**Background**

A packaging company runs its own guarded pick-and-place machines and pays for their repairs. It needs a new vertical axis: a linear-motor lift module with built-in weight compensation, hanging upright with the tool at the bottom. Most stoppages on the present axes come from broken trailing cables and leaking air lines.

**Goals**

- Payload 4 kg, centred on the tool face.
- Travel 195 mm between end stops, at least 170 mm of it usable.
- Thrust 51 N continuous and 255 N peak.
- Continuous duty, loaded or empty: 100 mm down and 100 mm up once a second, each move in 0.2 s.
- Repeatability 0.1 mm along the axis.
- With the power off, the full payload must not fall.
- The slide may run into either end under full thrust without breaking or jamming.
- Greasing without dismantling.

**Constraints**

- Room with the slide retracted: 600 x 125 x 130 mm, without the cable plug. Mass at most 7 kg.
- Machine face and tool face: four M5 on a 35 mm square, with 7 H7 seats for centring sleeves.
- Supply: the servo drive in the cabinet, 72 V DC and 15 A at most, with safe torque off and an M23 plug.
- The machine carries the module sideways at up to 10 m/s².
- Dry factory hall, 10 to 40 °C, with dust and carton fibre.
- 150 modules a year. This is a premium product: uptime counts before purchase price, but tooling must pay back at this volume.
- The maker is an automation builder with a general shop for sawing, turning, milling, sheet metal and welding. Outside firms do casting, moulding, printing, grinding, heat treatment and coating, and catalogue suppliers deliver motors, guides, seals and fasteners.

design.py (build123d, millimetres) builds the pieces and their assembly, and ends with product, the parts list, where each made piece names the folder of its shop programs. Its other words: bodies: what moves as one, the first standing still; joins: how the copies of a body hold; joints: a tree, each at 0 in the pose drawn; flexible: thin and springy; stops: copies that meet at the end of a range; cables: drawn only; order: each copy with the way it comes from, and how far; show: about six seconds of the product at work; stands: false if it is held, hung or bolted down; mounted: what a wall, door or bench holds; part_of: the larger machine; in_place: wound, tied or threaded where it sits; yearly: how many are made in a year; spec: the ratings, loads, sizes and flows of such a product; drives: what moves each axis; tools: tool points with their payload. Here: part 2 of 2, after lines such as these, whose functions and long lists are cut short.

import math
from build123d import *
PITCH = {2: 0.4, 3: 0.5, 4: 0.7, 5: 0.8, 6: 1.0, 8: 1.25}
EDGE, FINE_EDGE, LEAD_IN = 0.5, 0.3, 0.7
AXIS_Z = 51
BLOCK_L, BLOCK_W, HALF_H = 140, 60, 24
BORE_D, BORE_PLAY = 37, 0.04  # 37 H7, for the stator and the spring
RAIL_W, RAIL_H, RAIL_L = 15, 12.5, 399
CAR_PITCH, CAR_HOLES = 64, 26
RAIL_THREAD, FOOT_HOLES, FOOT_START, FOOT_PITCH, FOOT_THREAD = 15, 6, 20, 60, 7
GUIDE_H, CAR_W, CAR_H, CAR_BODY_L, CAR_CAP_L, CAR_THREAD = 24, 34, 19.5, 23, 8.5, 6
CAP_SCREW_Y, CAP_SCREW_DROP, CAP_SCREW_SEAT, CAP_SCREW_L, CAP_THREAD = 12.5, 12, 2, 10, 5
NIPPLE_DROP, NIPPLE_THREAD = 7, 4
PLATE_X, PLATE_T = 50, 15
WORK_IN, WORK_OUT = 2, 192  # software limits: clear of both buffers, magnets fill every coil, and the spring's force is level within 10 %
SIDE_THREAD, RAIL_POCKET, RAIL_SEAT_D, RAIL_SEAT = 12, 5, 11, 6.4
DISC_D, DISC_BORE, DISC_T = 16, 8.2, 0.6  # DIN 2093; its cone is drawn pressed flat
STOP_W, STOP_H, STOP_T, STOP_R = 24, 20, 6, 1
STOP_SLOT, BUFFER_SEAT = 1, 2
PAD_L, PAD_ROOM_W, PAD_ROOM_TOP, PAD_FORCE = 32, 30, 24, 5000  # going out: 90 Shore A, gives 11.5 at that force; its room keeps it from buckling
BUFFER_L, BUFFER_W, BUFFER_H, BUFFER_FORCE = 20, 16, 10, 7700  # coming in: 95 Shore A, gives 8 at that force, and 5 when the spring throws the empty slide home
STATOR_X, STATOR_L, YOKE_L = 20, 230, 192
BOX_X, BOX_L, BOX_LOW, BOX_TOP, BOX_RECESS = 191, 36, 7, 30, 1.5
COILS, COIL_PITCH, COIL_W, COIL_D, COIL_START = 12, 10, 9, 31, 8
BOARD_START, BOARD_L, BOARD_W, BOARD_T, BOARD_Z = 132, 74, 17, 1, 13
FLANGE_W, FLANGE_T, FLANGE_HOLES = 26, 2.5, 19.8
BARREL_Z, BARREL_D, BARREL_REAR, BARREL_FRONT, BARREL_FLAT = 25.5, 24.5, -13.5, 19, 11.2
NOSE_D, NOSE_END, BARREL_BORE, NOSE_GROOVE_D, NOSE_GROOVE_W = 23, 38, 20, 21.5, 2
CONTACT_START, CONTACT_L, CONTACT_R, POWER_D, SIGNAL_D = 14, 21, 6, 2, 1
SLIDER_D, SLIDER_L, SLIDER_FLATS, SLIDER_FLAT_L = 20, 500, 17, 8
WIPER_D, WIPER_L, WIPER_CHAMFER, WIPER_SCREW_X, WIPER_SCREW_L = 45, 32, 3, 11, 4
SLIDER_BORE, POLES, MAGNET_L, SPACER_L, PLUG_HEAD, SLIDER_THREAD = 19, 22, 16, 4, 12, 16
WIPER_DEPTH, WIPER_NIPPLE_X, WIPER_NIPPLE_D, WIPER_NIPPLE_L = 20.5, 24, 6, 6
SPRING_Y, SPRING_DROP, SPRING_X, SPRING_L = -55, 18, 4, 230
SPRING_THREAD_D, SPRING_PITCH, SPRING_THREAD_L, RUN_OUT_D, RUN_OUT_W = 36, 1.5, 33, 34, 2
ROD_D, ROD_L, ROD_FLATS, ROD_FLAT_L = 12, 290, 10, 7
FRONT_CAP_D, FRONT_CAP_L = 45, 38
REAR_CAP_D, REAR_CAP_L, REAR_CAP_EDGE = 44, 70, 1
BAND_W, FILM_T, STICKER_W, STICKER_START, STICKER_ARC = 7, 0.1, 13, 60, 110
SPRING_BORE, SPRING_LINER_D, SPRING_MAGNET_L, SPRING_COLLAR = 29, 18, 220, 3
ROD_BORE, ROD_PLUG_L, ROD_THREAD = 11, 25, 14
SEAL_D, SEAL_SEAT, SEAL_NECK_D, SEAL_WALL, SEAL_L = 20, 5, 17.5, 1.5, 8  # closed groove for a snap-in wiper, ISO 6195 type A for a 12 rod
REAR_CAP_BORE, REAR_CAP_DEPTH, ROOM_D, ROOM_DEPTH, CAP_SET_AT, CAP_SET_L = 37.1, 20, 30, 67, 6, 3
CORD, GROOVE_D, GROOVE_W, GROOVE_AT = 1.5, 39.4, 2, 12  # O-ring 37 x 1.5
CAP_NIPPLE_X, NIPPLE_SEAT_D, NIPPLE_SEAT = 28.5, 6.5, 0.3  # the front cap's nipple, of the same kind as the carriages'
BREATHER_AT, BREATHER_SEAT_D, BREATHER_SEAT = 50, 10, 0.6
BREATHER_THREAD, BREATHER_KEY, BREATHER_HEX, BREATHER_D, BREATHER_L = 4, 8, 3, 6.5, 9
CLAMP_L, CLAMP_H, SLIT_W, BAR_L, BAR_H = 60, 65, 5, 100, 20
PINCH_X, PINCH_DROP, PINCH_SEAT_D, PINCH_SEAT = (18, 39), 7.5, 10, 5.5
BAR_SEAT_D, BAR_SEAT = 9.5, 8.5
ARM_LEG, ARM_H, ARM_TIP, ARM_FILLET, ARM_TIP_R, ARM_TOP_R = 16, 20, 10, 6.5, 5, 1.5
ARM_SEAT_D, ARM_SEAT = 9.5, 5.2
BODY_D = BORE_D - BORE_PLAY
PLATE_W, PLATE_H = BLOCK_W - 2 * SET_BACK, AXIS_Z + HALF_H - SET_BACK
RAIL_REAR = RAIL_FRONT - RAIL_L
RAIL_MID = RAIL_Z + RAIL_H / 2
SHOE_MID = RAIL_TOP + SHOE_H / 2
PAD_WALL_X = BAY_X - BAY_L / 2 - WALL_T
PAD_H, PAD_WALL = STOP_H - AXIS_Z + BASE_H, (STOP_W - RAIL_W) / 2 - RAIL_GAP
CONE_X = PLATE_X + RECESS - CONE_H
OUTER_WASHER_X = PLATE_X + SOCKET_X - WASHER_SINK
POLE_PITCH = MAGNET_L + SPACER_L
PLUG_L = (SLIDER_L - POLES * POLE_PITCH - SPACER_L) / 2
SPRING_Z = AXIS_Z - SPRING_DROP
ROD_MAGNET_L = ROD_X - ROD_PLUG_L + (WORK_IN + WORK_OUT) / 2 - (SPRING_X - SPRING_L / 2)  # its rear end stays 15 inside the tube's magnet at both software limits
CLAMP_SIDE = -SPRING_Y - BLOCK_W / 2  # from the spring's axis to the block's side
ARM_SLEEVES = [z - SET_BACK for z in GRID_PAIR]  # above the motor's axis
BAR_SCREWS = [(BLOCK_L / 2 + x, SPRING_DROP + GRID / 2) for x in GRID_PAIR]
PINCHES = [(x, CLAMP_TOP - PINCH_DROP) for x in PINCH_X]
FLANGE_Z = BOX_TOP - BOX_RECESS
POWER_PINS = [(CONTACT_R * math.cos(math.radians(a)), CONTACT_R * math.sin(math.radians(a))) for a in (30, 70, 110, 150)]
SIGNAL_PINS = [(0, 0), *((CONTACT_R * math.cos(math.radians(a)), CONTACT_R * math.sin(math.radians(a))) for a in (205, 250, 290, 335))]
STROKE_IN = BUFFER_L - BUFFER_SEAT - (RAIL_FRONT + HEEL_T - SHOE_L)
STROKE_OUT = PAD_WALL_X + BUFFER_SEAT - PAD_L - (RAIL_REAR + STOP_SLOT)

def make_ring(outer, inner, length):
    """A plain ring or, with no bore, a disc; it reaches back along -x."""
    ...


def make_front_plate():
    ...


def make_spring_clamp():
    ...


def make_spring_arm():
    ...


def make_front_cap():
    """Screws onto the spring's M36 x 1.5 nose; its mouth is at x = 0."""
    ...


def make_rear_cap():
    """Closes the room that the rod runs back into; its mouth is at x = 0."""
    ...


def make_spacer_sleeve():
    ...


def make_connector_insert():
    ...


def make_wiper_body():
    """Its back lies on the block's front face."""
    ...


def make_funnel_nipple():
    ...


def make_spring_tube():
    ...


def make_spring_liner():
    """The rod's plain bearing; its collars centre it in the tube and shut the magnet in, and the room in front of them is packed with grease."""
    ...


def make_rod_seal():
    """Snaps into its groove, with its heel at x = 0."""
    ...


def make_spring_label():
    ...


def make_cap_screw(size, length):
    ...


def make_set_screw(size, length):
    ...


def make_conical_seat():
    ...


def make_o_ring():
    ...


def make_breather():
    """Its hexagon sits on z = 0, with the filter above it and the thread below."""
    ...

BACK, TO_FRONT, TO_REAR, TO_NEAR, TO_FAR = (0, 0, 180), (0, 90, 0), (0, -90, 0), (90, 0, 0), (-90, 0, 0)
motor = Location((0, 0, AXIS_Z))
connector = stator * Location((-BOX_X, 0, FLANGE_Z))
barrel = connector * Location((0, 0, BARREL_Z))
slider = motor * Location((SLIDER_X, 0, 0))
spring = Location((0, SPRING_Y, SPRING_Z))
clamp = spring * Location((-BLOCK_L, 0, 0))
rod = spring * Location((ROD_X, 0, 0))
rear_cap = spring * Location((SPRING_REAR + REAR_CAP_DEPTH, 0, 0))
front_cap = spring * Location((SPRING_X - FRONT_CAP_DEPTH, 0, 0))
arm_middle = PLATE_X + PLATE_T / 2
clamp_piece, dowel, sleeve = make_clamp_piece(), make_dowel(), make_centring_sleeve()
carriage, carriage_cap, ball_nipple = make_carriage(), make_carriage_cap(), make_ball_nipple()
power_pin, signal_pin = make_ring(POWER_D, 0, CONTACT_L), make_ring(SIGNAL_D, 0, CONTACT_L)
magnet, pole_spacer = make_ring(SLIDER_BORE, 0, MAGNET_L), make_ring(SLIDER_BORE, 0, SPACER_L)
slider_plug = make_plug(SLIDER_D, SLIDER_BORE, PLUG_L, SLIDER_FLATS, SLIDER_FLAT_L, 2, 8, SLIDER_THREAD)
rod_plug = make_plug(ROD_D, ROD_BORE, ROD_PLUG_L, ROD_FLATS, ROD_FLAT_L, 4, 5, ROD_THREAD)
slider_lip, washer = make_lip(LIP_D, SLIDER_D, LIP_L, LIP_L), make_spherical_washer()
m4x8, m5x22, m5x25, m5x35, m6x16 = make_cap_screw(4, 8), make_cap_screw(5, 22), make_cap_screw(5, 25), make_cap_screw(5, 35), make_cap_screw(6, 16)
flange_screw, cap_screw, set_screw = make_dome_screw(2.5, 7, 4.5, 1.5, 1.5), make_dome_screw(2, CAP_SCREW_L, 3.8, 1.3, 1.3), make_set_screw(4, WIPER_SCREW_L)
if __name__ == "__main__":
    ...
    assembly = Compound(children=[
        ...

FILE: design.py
        barrel * Location((BARREL_FRONT + 1 + NOSE_GROOVE_W, 0, 0)) * make_ring(NOSE_D + 1, NOSE_GROOVE_D, NOSE_GROOVE_W),  # Connector ring-1
        *[connector * Location((0, 0, FLANGE_T)) * place * flange_screw for place in GridLocations(FLANGE_HOLES, FLANGE_HOLES, 2, 2)],  # Flange screw
        barrel * make_connector_insert(),  # Connector insert-1
        *[barrel * Location((CONTACT_START + CONTACT_L, y, z)) * power_pin for y, z in POWER_PINS],  # Phase contact
        *[barrel * Location((CONTACT_START + CONTACT_L, y, z)) * signal_pin for y, z in SIGNAL_PINS],  # Signal contact

        motor * make_wiper_body(),  # Wiper body-1
        motor * Location((WIPER_L, 0, 0)) * slider_lip,  # Wiper lip-1
        motor * Location((WIPER_NIPPLE_X, WIPER_D / 2, 0), (0, 0, 90)) * make_funnel_nipple(),  # Wiper nipple-1
        *[motor * Location((WIPER_SCREW_X, side * (BODY_D / 2 + WIPER_SCREW_L), 0), turn) * set_screw for side, turn in ((-1, TO_NEAR), (1, TO_FAR))],  # Wiper screw

        slider * Location((-PLUG_HEAD, 0, 0)) * make_ring(SLIDER_D, SLIDER_BORE, SLIDER_L - 2 * PLUG_HEAD),  # Slider tube-1
        *[slider * place * slider_plug for place in (Location(), Location((-SLIDER_L, 0, 0), BACK))],  # Slider plug
        *[slider * Location((-PLUG_L - SPACER_L - i * POLE_PITCH, 0, 0)) * magnet for i in range(POLES)],  # Slider magnet
        *[slider * Location((-PLUG_L - i * POLE_PITCH, 0, 0)) * pole_spacer for i in range(POLES + 1)],  # Pole spacer

        motor * Location((PLATE_X, 0, 0)) * make_front_plate(),  # Front plate-1
        *[Location((PLATE_X + PLATE_T - RAIL_SEAT, 0, z), TO_FRONT) * m6x16 for z in (RAIL_MID, SHOE_MID)],  # Rail screw
        slider * Location((DISC_T, 0, 0)) * make_ring(DISC_D, DISC_BORE, DISC_T),  # Disc spring-1
        slider * Location((DISC_T, 0, 0)) * washer,  # Spherical washer-1
        motor * Location((CONE_X, 0, 0)) * make_conical_seat(),  # Conical seat-1
        motor * Location((OUTER_WASHER_X, 0, 0), BACK) * washer,  # Spherical washer-2
        motor * Location((OUTER_WASHER_X, 0, 0), TO_FRONT) * make_cap_screw(8, 25),  # Slider screw-1

        clamp * make_spring_clamp(),  # Spring clamp-1
        *[clamp * Location((x, CLAMP_SIDE, z), TO_NEAR) * sleeve for x, z in BAR_SCREWS],  # Centring sleeve
        *[clamp * Location((x, SLIT_W / 2 + BAR_SEAT, z), TO_NEAR) * m5x22 for x, z in BAR_SCREWS],  # Clamp mounting screw
        *[clamp * Location((x, PINCH_SEAT - CLAMP_SIDE, z), TO_NEAR) * m5x35 for x, z in PINCHES],  # Pinch screw
        spring * Location((SPRING_X, 0, 0)) * make_spring_tube(),  # Spring tube-1
        spring * Location((SPRING_X - (SPRING_L - SPRING_MAGNET_L) / 2, 0, 0)) * make_ring(SPRING_BORE, SPRING_LINER_D, SPRING_MAGNET_L),  # Spring magnet-1
        spring * Location((SPRING_X, 0, 0)) * make_spring_liner(),  # Spring bearing-1
        rod * Location((-PLUG_HEAD, 0, 0)) * make_ring(ROD_D, ROD_BORE, ROD_L - 2 * PLUG_HEAD),  # Rod tube-1
        rod * Location((-ROD_PLUG_L, 0, 0)) * make_ring(ROD_BORE, 0, ROD_MAGNET_L),  # Rod magnet-1
        rod * Location((-ROD_PLUG_L - ROD_MAGNET_L, 0, 0)) * make_ring(ROD_BORE, 0, ROD_L - 2 * ROD_PLUG_L - ROD_MAGNET_L),  # Rod filler-1
        *[rod * place * rod_plug for place in (Location(), Location((-ROD_L, 0, 0), BACK))],  # Rod plug
        front_cap * make_front_cap(),  # Spring front cap-1
        front_cap * Location((FRONT_CAP_L - SEAL_WALL - SEAL_SEAT, 0, 0)) * make_rod_seal(),  # Rod seal-1
        front_cap * Location((CAP_NIPPLE_X, 0, NIPPLE_SEAT - FRONT_CAP_D / 2), (0, 90, 0)) * ball_nipple,  # Spring nipple-1
        rear_cap * make_rear_cap(),  # Spring rear cap-1
        rear_cap * Location((-GROOVE_AT - GROOVE_W / 2, 0, 0), TO_FRONT) * make_o_ring(),  # O-ring-1
        rear_cap * Location((-CAP_SET_AT, 0, -BODY_D / 2 - CAP_SET_L), (180, 0, 0)) * make_set_screw(3, CAP_SET_L),  # Cap set screw-1
        rear_cap * Location((-BREATHER_AT, 0, BREATHER_SEAT - REAR_CAP_D / 2), (180, 0, 0)) * make_breather(),  # Breather-1
        rear_cap * Location((BAND_W + EDGE, 0, 0)) * make_ring(BODY_D + 2 * FILM_T, BODY_D, BAND_W),  # Warning band-1
        rear_cap * Location((BAND_W + 2 * EDGE, 0, 0), (STICKER_START, 0, 0)) * make_spring_label(),  # Spring label-1

        spring * Location((PLATE_X, 0, 0)) * make_spring_arm(),  # Spring arm-1
        *[motor * Location((arm_middle, -PLATE_W / 2, z), TO_NEAR) * sleeve for z in ARM_SLEEVES],  # Centring sleeve
        motor * Location((arm_middle, ARM_SEAT - ARM_LEG - PLATE_W / 2, ARM_SLEEVES[1]), TO_NEAR) * make_cap_screw(5, 20),  # Arm screw-1
        spring * Location((PLATE_X, 0, 0)) * make_spacer_sleeve(),  # Spacer sleeve-1
        spring * Location((PLATE_X + PLATE_T - ARM_SEAT, 0, 0), TO_FRONT) * m5x25,  # Rod screw-1
    ])


# ---- The product
def copies(name, count, first=1):
    return [f"{name}-{i}" for i in range(first, first + count)]


def thread(size, start, end, male=False):
    return {"male": male, "d": size, "pitch": PITCH[size], "from": start, "to": end}


def anodised(folder):
    return {"folder": folder, "material": "aluminium 6061-T6", "finish": "black anodised"}


def plated(name):
    return {"bought": name, "finish": "zinc steel"}


def part_of(unit, material, finish, grams, **more):
    return {"bought": unit, "material": material, "finish": finish, "grams": grams, **more}


def connector_lead(y, z, d, colour):
    """From the back of a contact, down the connector's neck, to its pad on the sensor board."""
    x, height, bend = STATOR_X - BOX_X, AXIS_Z + FLANGE_Z + BARREL_Z + z, 5
    down = x - 0.85 * z
    return {"d": d, "finish": f"{colour} plastic", "through": [
        ["stator", [x + CONTACT_START, y, height], [-1, 0, 0]], ["stator", [down + bend, y, height], [-1, 0, 0]],
        ["stator", [down, y, height - bend], [0, 0, -1]], ["stator", [down, y, AXIS_Z + BOARD_Z + BOARD_T], [0, 0, -1]]]}


def winding_lead(y, coil_number, colour):
    """From its pad on the sensor board, along the gap inside the yoke, to the end of a phase."""
    d, over = 0.8, AXIS_Z + math.sqrt((COIL_D / 2 + 0.45) ** 2 - y**2)
    return {"d": d, "finish": f"{colour} plastic", "through": [
        ["stator", [STATOR_X - BOARD_START - 8, y, AXIS_Z + BOARD_Z + BOARD_T + d / 2], [1, 0, 0]],
        ["stator", [STATOR_X - COIL_START - COILS * COIL_PITCH - 1, y, over], [1, 0, 0]],
        ["stator", [STATOR_X - COIL_START - (coil_number - 1) * COIL_PITCH - COIL_W / 2, y, over], [1, 0, 0]]]}


STATOR = "tubular linear motor stator PS01-37x120F-HP-C, two-phase, 72 V 15 A, 255 N, with Hall position sensors and thermal trip"
SLIDER = "linear motor magnet slider PL01-20x500/440-HP"
WIPER = "slider wiper PAW01-20"
SPRING = "magnetic constant-force spring M01-37x230/290, 60 N"
GUIDE = "profile rail guide size 15, class H, rail 399 tapped below, through the first hole and at both ends, with two short ball carriages"

STATOR_PARTS = ["Stator yoke-1", "Bobbin-1", *copies("Coil", COILS), "Slider bearing-1", "Sensor board-1", *copies("Hall sensor", 2), "Temperature sensor-1",
                "Stator end cap-1", "Stator lip-1", "Connector housing-1", "Rating plate-1", "Connector shell-1", "Connector ring-1", *copies("Flange screw", 4),
                "Connector insert-1", *copies("Phase contact", 4), *copies("Signal contact", 5)]
SLIDER_PARTS = ["Slider tube-1", *copies("Slider plug", 2), *copies("Slider magnet", POLES), *copies("Pole spacer", POLES + 1)]
ROD_PARTS = ["Rod tube-1", "Rod magnet-1", "Rod filler-1", *copies("Rod plug", 2)]
SPRING_PARTS = ["Spring tube-1", "Spring magnet-1", "Spring bearing-1", "Spring label-1", *ROD_PARTS]
GUIDE_PARTS = ["Rail-1", *copies("Carriage", 2), *copies("Carriage end cap", 4), *copies("End cap screw", 8), *copies("Carriage nipple", 2)]
UP, DOWN, FRONT, REAR, NEAR, FAR = [0, 0, 1], [0, 0, -1], [1, 0, 0], [-1, 0, 0], [0, -1, 0], [0, 1, 0]
PHASE_COLOURS, SIGNAL_COLOURS = ["red", "pink", "blue", "grey"], ["white", "brown", "yellow", "green", "black"]

product = {
    "name": "Linear motor lift module with magnetic weight compensation",
    "yearly": 150,
    "pieces": {
        "Block base": anodised("block_base"),
        "Block top": anodised("block_top"),
        "Clamp piece": anodised("clamp_piece"),
        "Front plate": anodised("front_plate"),
        "Spring clamp": anodised("spring_clamp"),
        "Spring arm": anodised("spring_arm"),
        "Spring front cap": anodised("spring_front_cap"),
        "Spring rear cap": anodised("spring_rear_cap"),
        "Spacer sleeve": {"folder": "spacer_sleeve", "material": "free-cutting steel 11SMnPb30", "finish": "blackened steel"},
        "Rear stop": {"folder": "rear_stop", "material": "quenched and tempered steel 42CrMo4", "finish": "blackened steel"},
        "Rail shoe": {"folder": "rail_shoe", "material": "aluminium 7075-T6", "finish": "aluminium"},
        "Stop pad": {"folder": "stop_pad", "material": "TPU", "finish": "black rubber"},
        "Front buffer": {"folder": "front_buffer", "material": "TPU", "finish": "black rubber"},

        "Stator yoke": part_of(STATOR, "steel", "nickel", 320),
        "Bobbin": part_of(STATOR, "PBT-GF30", "black plastic", 34),
        "Coil": part_of(STATOR, "copper", "copper", 18),
        "Slider bearing": part_of(STATOR, "acetal (POM)", "#d8c890 plastic", 20),
        "Sensor board": part_of(STATOR, "FR4", "green plastic", 3),
        "Hall sensor": part_of(STATOR, "epoxy", "black plastic", 0.02),
        "Temperature sensor": part_of(STATOR, "epoxy", "black plastic", 0.02),
        "Stator end cap": part_of(STATOR, "PBT-GF30", "black plastic", 22),
        "Stator lip": part_of(STATOR, "TPU", "#9c2a1e plastic", 1),
        "Connector housing": part_of(STATOR, "zinc", "nickel", 70),
        "Rating plate": part_of(STATOR, "aluminium", "#aab0bc plastic", 0.3),
        "Connector shell": part_of(STATOR, "zinc", "nickel", 55),
        "Connector ring": part_of(STATOR, "rubber FKM", "black rubber", 0.3),
        "Flange screw": part_of(STATOR, "stainless steel", "stainless steel", 0.4),
        "Connector insert": part_of(STATOR, "PBT-GF30", "#8a2f1c plastic", 5),
        "Phase contact": part_of(STATOR, "brass", "gold", 0.6),
        "Signal contact": part_of(STATOR, "brass", "gold", 0.15),
        "Slider tube": part_of(SLIDER, "stainless steel", "stainless steel", 110),
        "Slider plug": part_of(SLIDER, "stainless steel", "stainless steel", 52, threads=[thread(8, [0, 0, 0], [-SLIDER_THREAD, 0, 0])]),
        "Slider magnet": part_of(SLIDER, "neodymium", "nickel", 31),
        "Pole spacer": part_of(SLIDER, "steel", "blackened steel", 8),
        "Wiper body": part_of(WIPER, "acetal (POM)", "black plastic", 28,
                              threads=[thread(4, [WIPER_SCREW_X, side * WIPER_D / 2, 0], [WIPER_SCREW_X, side * BORE_D / 2, 0]) for side in (-1, 1)]),
        "Wiper lip": part_of(WIPER, "TPU", "#9c2a1e plastic", 1),
        "Wiper nipple": part_of(WIPER, "brass", "brass", 1),
        "Spring tube": part_of(SPRING, "steel", "nickel", 730,
                               threads=[{"male": True, "d": SPRING_THREAD_D, "pitch": SPRING_PITCH, "from": [0, 0, 0], "to": [-SPRING_THREAD_L, 0, 0]}]),
        "Spring magnet": part_of(SPRING, "neodymium", "nickel", 650),
        "Spring bearing": part_of(SPRING, "acetal (POM)", "#d8c890 plastic", 48),
        "Spring label": part_of(SPRING, "PVC", "#aab0bc plastic", 0.1),
        "Rod tube": part_of(SPRING, "stainless steel", "stainless steel", 37),
        "Rod magnet": part_of(SPRING, "neodymium", "nickel", 153),
        "Rod filler": part_of(SPRING, "aluminium", "aluminium", 3),
        "Rod plug": part_of(SPRING, "stainless steel", "stainless steel", 16, threads=[thread(5, [0, 0, 0], [-ROD_THREAD, 0, 0])]),
        "Rail": part_of(GUIDE, "hardened bearing steel", "steel", 489,
                        threads=[thread(6, [x, 0, RAIL_H / 2], [x + way * RAIL_THREAD, 0, RAIL_H / 2]) for x, way in ((0, -1), (-RAIL_L, 1))]
                        + [thread(5, [-FOOT_START, 0, RAIL_H], [-FOOT_START, 0, 0])]),
        "Carriage": part_of(GUIDE, "hardened bearing steel", "steel", 80,
                            threads=[thread(4, [0, side * CAR_HOLES / 2, 0], [0, side * CAR_HOLES / 2, -CAR_THREAD]) for side in (-1, 1)]
                            + [thread(2, [way * CAR_BODY_L / 2, side * CAP_SCREW_Y, -CAP_SCREW_DROP], [way * (CAR_BODY_L / 2 - CAP_THREAD), side * CAP_SCREW_Y, -CAP_SCREW_DROP])
                               for way in (-1, 1) for side in (-1, 1)]),
        "Carriage end cap": part_of(GUIDE, "acetal (POM)", "black plastic", 5,
                                    threads=[thread(3, *[[CAR_CAP_L / 2, side * (CAR_W / 2 - EDGE - depth), -NIPPLE_DROP] for depth in (0, NIPPLE_THREAD + 1)]) for side in (-1, 1)]),
        "End cap screw": part_of(GUIDE, "stainless steel", "stainless steel", 0.3, threads=[thread(2, [0, 0, 0], [0, 0, -CAP_SCREW_L], male=True)]),
        "Carriage nipple": part_of(GUIDE, "brass", "nickel", 0.8, threads=[thread(3, [0, 0, 0], [-NIPPLE_THREAD, 0, 0], male=True)]),

        "Spherical washer": {"bought": "spherical washer DIN 6319 C 8.4", "material": "hardened steel", "finish": "blackened steel", "grams": 2.6},
        "Conical seat": {"bought": "conical seat DIN 6319 D 9.6", "material": "hardened steel", "finish": "steel", "grams": 3.6},
        "Disc spring": {"bought": "disc spring DIN 2093 16 x 8.2 x 0.6", "material": "spring steel", "finish": "blackened steel", "grams": 0.7},
        "Centring sleeve": {"bought": "centring sleeve 7 x 3 for M5", "material": "stainless steel", "finish": "stainless steel", "grams": 0.4},
        "Rod seal": {"bought": "snap-in wiper seal ISO 6195 A 12 x 20 x 5/8, polyurethane", "material": "TPU", "finish": "#9c2a1e plastic", "grams": 1.3},
        "O-ring": {"bought": "ORING 37x1.5", "material": "rubber NBR"},
        "Spring nipple": {"bought": "ball grease nipple M3", "material": "brass", "finish": "nickel", "grams": 0.8,
                          "threads": [thread(3, [0, 0, 0], [-NIPPLE_THREAD, 0, 0], male=True)]},
        "Breather": {"bought": "breather M5 with sintered bronze filter", "material": "brass", "finish": "brass", "grams": 3,
                     "threads": [thread(5, [0, 0, 0], [0, 0, -BREATHER_THREAD], male=True)]},
        "Type plate": {"bought": "self-adhesive blank type plate 51 x 22", "material": "aluminium", "finish": "aluminium", "grams": 1.6},
        "Warning band": {"bought": "self-adhesive warning film, 7 wide", "material": "PVC", "finish": "yellow plastic", "grams": 0.1, "flexible": True},
        "Dowel": {"bought": "ISO2338 4x12"},
        "Block screw": {"bought": "ISO4762 M5x25", "finish": "blackened steel"},
        "Stator clamp screw": plated("ISO4762 M5x25"),
        "Carriage screw": plated("ISO4762 M4x8"),
        "Wiper screw": plated("ISO4026 M4x4"),
        "Cap set screw": plated("ISO4026 M3x3"),
        "Rail screw": plated("ISO4762 M6x16"),
        "Shoe screw": plated("ISO4762 M5x16"),  # class 10.9
        "Stop screw": plated("ISO7380 M6x16"),
        "Slider screw": plated("ISO4762 M8x25"),
        "Clamp mounting screw": plated("ISO4762 M5x22"),
        "Pinch screw": plated("ISO4762 M5x35"),
        "Arm screw": plated("ISO4762 M5x20"),
        "Rod screw": plated("ISO4762 M5x25"),
    },
    "bodies": {
        "stator": ["Block base-1"],
        "slide": ["Rail-1", "Rear stop-1", "Stop screw-1", "Rail shoe-1", "Shoe screw-1", "Front plate-1", *copies("Rail screw", 2), *SLIDER_PARTS, "Disc spring-1",
                  *copies("Spherical washer", 2), "Conical seat-1", "Slider screw-1", "Spring arm-1", *copies("Centring sleeve", 2, 3), "Arm screw-1",
                  "Spacer sleeve-1", "Rod screw-1", *ROD_PARTS],
    },
    "joins": [
        *[[dowel_copy, "Block base-1", "press"] for dowel_copy in copies("Dowel", 2)],
        ["Spring clamp-1", "Spring tube-1", "clamp"],
        ["Rod seal-1", "Spring front cap-1", "snap"],
        ["Stop pad-1", "Block base-1", "glue"],
        ["Front buffer-1", "Block base-1", "glue"],
        ["Type plate-1", "Block top-1", "glue"],
        ["Warning band-1", "Spring tube-1", "glue"],
        # Inside the bought units.
        *[[plug_copy, "Slider tube-1", "weld"] for plug_copy in copies("Slider plug", 2)],
        *[[plug_copy, "Rod tube-1", "weld"] for plug_copy in copies("Rod plug", 2)],
        ["Spring bearing-1", "Spring tube-1", "press"],
        ["Spring label-1", "Spring tube-1", "glue"],
        ["Rating plate-1", "Connector housing-1", "glue"],
        ["Slider bearing-1", "Bobbin-1", "press"],
        ["Bobbin-1", "Stator yoke-1", "press"],  # potted in epoxy with the coils and the board
        ["Stator end cap-1", "Bobbin-1", "press"],  # held by the same potting
        ["Stator lip-1", "Stator end cap-1", "press"],
        ["Connector insert-1", "Connector shell-1", "press"],
        ["Wiper lip-1", "Wiper body-1", "press"],
        ["Wiper nipple-1", "Wiper body-1", "press"],
    ],
    "joints": [{"name": "lift", "type": "slide", "on": "stator", "moves": "slide", "at": [-BLOCK_L / 2, 0, RAIL_MID], "axis": FRONT, "range": [STROKE_IN, STROKE_OUT]}],
    "stops": [{"joint": "lift", "at": STROKE_IN, "between": ["Rail shoe-1", "Front buffer-1"]},
              {"joint": "lift", "at": STROKE_OUT, "between": ["Rear stop-1", "Stop pad-1"]}],
    # Direct drive at 17 N/A: 3 A give the rated force and 15 A the peak. The module hangs upright, tool face down: the spring's 60 N carry the
    # 2 kg slide and its 4 kg payload, so the motor's force is left for speeding up. With no payload the motor holds 40 N against the spring.
    "drives": [{"joint": "lift", "by": ["Stator yoke-1", "Slider tube-1"], "rated": 51, "peak": 255, "speed": 3900, "brake": False}],
    "tools": [{"on": "Front plate-1", "at": [PLATE_X + PLATE_T, 0, PLATE_H / 2], "payload_kg": 4}],
    # Everything comes from the servo drive in the machine's cabinet, through the M23 receptacle; the drive is fused, and its safe torque off cuts the phases.
    #   Motor rail, 72 V DC, 3 A rated and 15 A peak: four 2 mm contacts, the phase leads, the board and the winding leads to phases A (odd coils) and B (even coils).
    #   Sensor rail, 5 V DC, 30 mA: two 1 mm contacts and the white and brown leads to the board.
    #   Hall sensors: sine on the yellow lead and cosine on the green one, to the drive's position input.
    #   Temperature sensor: the black lead, to the drive's thermal trip at 120 C.
    #   Earth: cable shield, connector shell, housing and yoke. There is no brake, fan or stop button on the module.
    "cables": [
        *[connector_lead(y, z, 1.5, colour) for (y, z), colour in zip(POWER_PINS, PHASE_COLOURS)],
        *[connector_lead(y, z, 0.9, colour) for (y, z), colour in zip(SIGNAL_PINS, SIGNAL_COLOURS)],
        *[winding_lead(y, number, colour) for y, number, colour in zip((3.6, 1.2, -1.2, -3.6), (COILS - 1, 1, COILS, 2), PHASE_COLOURS)],
    ],
    # Screws in metal take medium thread locker, which also locks and seals the front cap's thread. Torques in N m: stator clamp 2, pinch screws 2.6,
    # carriage screws 3, shoe screw 8, other M5 screws 5, M6 screws 10, slider screw 22. The stator is pushed in until its ridge stops in the notch;
    # the spring until its nose meets a gauge SPRING_X ahead of the block's front face. The front cap is screwed home, then turned back by less
    # than a turn until its nipple faces away from the block's top. The slider's and the rod's screws are tightened last,
    # with the slide on the front buffer, where a spanner reaches the flats of both.
    "order": [
        {"put": ["Block base-1"]},
        {"put": copies("Dowel", 2), "from": UP, "travel": 15},
        {"put": ["Stop pad-1"], "from": REAR, "travel": 40},
        {"put": ["Front buffer-1"], "from": FRONT, "travel": 10},
        {"put": GUIDE_PARTS, "from": DOWN, "travel": 35},
        {"put": copies("Carriage screw", 4), "from": UP, "travel": 35},
        {"put": ["Rail shoe-1"], "from": UP, "travel": 30},
        {"put": ["Shoe screw-1"], "from": UP, "travel": 30},
        {"put": ["Block top-1"], "from": UP, "travel": 20},
        {"put": copies("Block screw", 6), "from": UP, "travel": 40},
        {"put": STATOR_PARTS, "from": REAR, "travel": 180},
        {"put": copies("Clamp piece", 2), "from": UP, "travel": 25},
        {"put": copies("Stator clamp screw", 2), "from": UP, "travel": 40},
        {"put": ["Wiper body-1", "Wiper lip-1", "Wiper nipple-1"], "from": FRONT, "travel": 30},
        {"put": ["Wiper screw-1"], "from": NEAR, "travel": 15},
        {"put": ["Wiper screw-2"], "from": FAR, "travel": 15},
        {"put": ["Rear stop-1"], "from": REAR, "travel": 15},
        {"put": ["Stop screw-1"], "from": REAR, "travel": 20},
        {"put": SLIDER_PARTS, "from": FRONT, "travel": 520},
        {"group": "plate", "steps": [
            {"put": ["Front plate-1"]},
            {"put": ["Spherical washer-2"], "from": FRONT, "travel": 20},
            {"put": ["Slider screw-1"], "from": FRONT, "travel": 40},
            {"put": ["Conical seat-1"], "from": REAR, "travel": 25},
            {"put": ["Spherical washer-1"], "from": REAR, "travel": 25},
            {"put": ["Disc spring-1"], "from": REAR, "travel": 25}]},
        {"put": ["@plate"], "from": FRONT, "travel": 30},
        {"put": copies("Rail screw", 2), "from": FRONT, "travel": 30},
        {"put": copies("Centring sleeve", 4), "from": NEAR, "travel": 10},
        {"put": ["Spring clamp-1"], "from": NEAR, "travel": 15},
        {"put": copies("Clamp mounting screw", 2), "from": NEAR, "travel": 65},
        {"put": SPRING_PARTS, "from": REAR, "travel": 200},
        {"put": copies("Pinch screw", 2), "from": NEAR, "travel": 45},
        {"put": ["Warning band-1"], "in_place": "wound"},
        {"group": "rear cap", "steps": [{"put": ["Spring rear cap-1"]}, {"put": ["O-ring-1"], "from": FRONT, "travel": 15},
                                         {"put": ["Breather-1"], "from": DOWN, "travel": 15}]},
        {"put": ["@rear cap"], "from": REAR, "travel": 50},
        {"put": ["Cap set screw-1"], "from": DOWN, "travel": 8},
        {"group": "front cap", "steps": [{"put": ["Spring front cap-1"]}, {"put": ["Rod seal-1"], "from": FRONT, "travel": 10},
                                          {"put": ["Spring nipple-1"], "from": DOWN, "travel": 10}]},
        {"put": ["@front cap"], "from": FRONT, "travel": 90},
        {"put": ["Spring arm-1"], "from": NEAR, "travel": 20},
        {"put": ["Arm screw-1"], "from": NEAR, "travel": 25},
        {"put": ["Spacer sleeve-1"], "from": NEAR, "travel": 25},
        {"put": ["Rod screw-1"], "from": FRONT, "travel": 35},
        {"put": ["Type plate-1"], "from": UP, "travel": 10},
    ],
    "show": [{"move": {"lift": WORK_OUT}, "seconds": 1.0}, {"move": {"lift": WORK_OUT}, "seconds": 0.4}, {"move": {"lift": WORK_IN}, "seconds": 1.0},
             {"move": {"lift": 120}, "seconds": 0.6}, {"move": {"lift": 160}, "seconds": 0.9}, {"move": {"lift": 160}, "seconds": 0.4},
             {"move": {"lift": WORK_IN}, "seconds": 1.1}, {"move": {"lift": 0}, "seconds": 0.5}],
    "stands": False,
    # The top face takes a bracket that leaves the connector free; on a flat wall the module is bolted by its far side.
    "mounted": ["Block top-1"],
    "part_of": "guarded pick-and-place machine",
    "spec": {
        "grams": 5660,
        "volts": 72,
        "work": [{"drive": "lift", "by": "motor", "out": "lift", "travel": STROKE_OUT - STROKE_IN, "newtons": 51, "rated": 255}],
        "loads": [{"on": "Front plate-1", "newtons": 255, "way": REAR, "at": [PLATE_X + PLATE_T, 0, PLATE_H / 2]},
                  {"joint": "lift", "newtons": 255},
                  *[{"on": "Rear stop-1", "newtons": PAD_FORCE / 2, "way": REAR, "at": [RAIL_REAR + STOP_SLOT, side * (STOP_W - PAD_WALL) / 2, STOP_H / 2]} for side in (-1, 1)],
                  {"on": "Block base-1", "newtons": PAD_FORCE, "way": FRONT, "at": [PAD_WALL_X + BUFFER_SEAT, 0, STOP_H - PAD_WALL / 2]},
                  {"on": "Block base-1", "newtons": BUFFER_FORCE, "way": REAR, "at": [-BUFFER_SEAT, 0, SHOE_MID]},
                  {"on": "Spring arm-1", "newtons": 60, "way": REAR, "at": [PLATE_X + PLATE_T, SPRING_Y, SPRING_Z]}],
    },
}
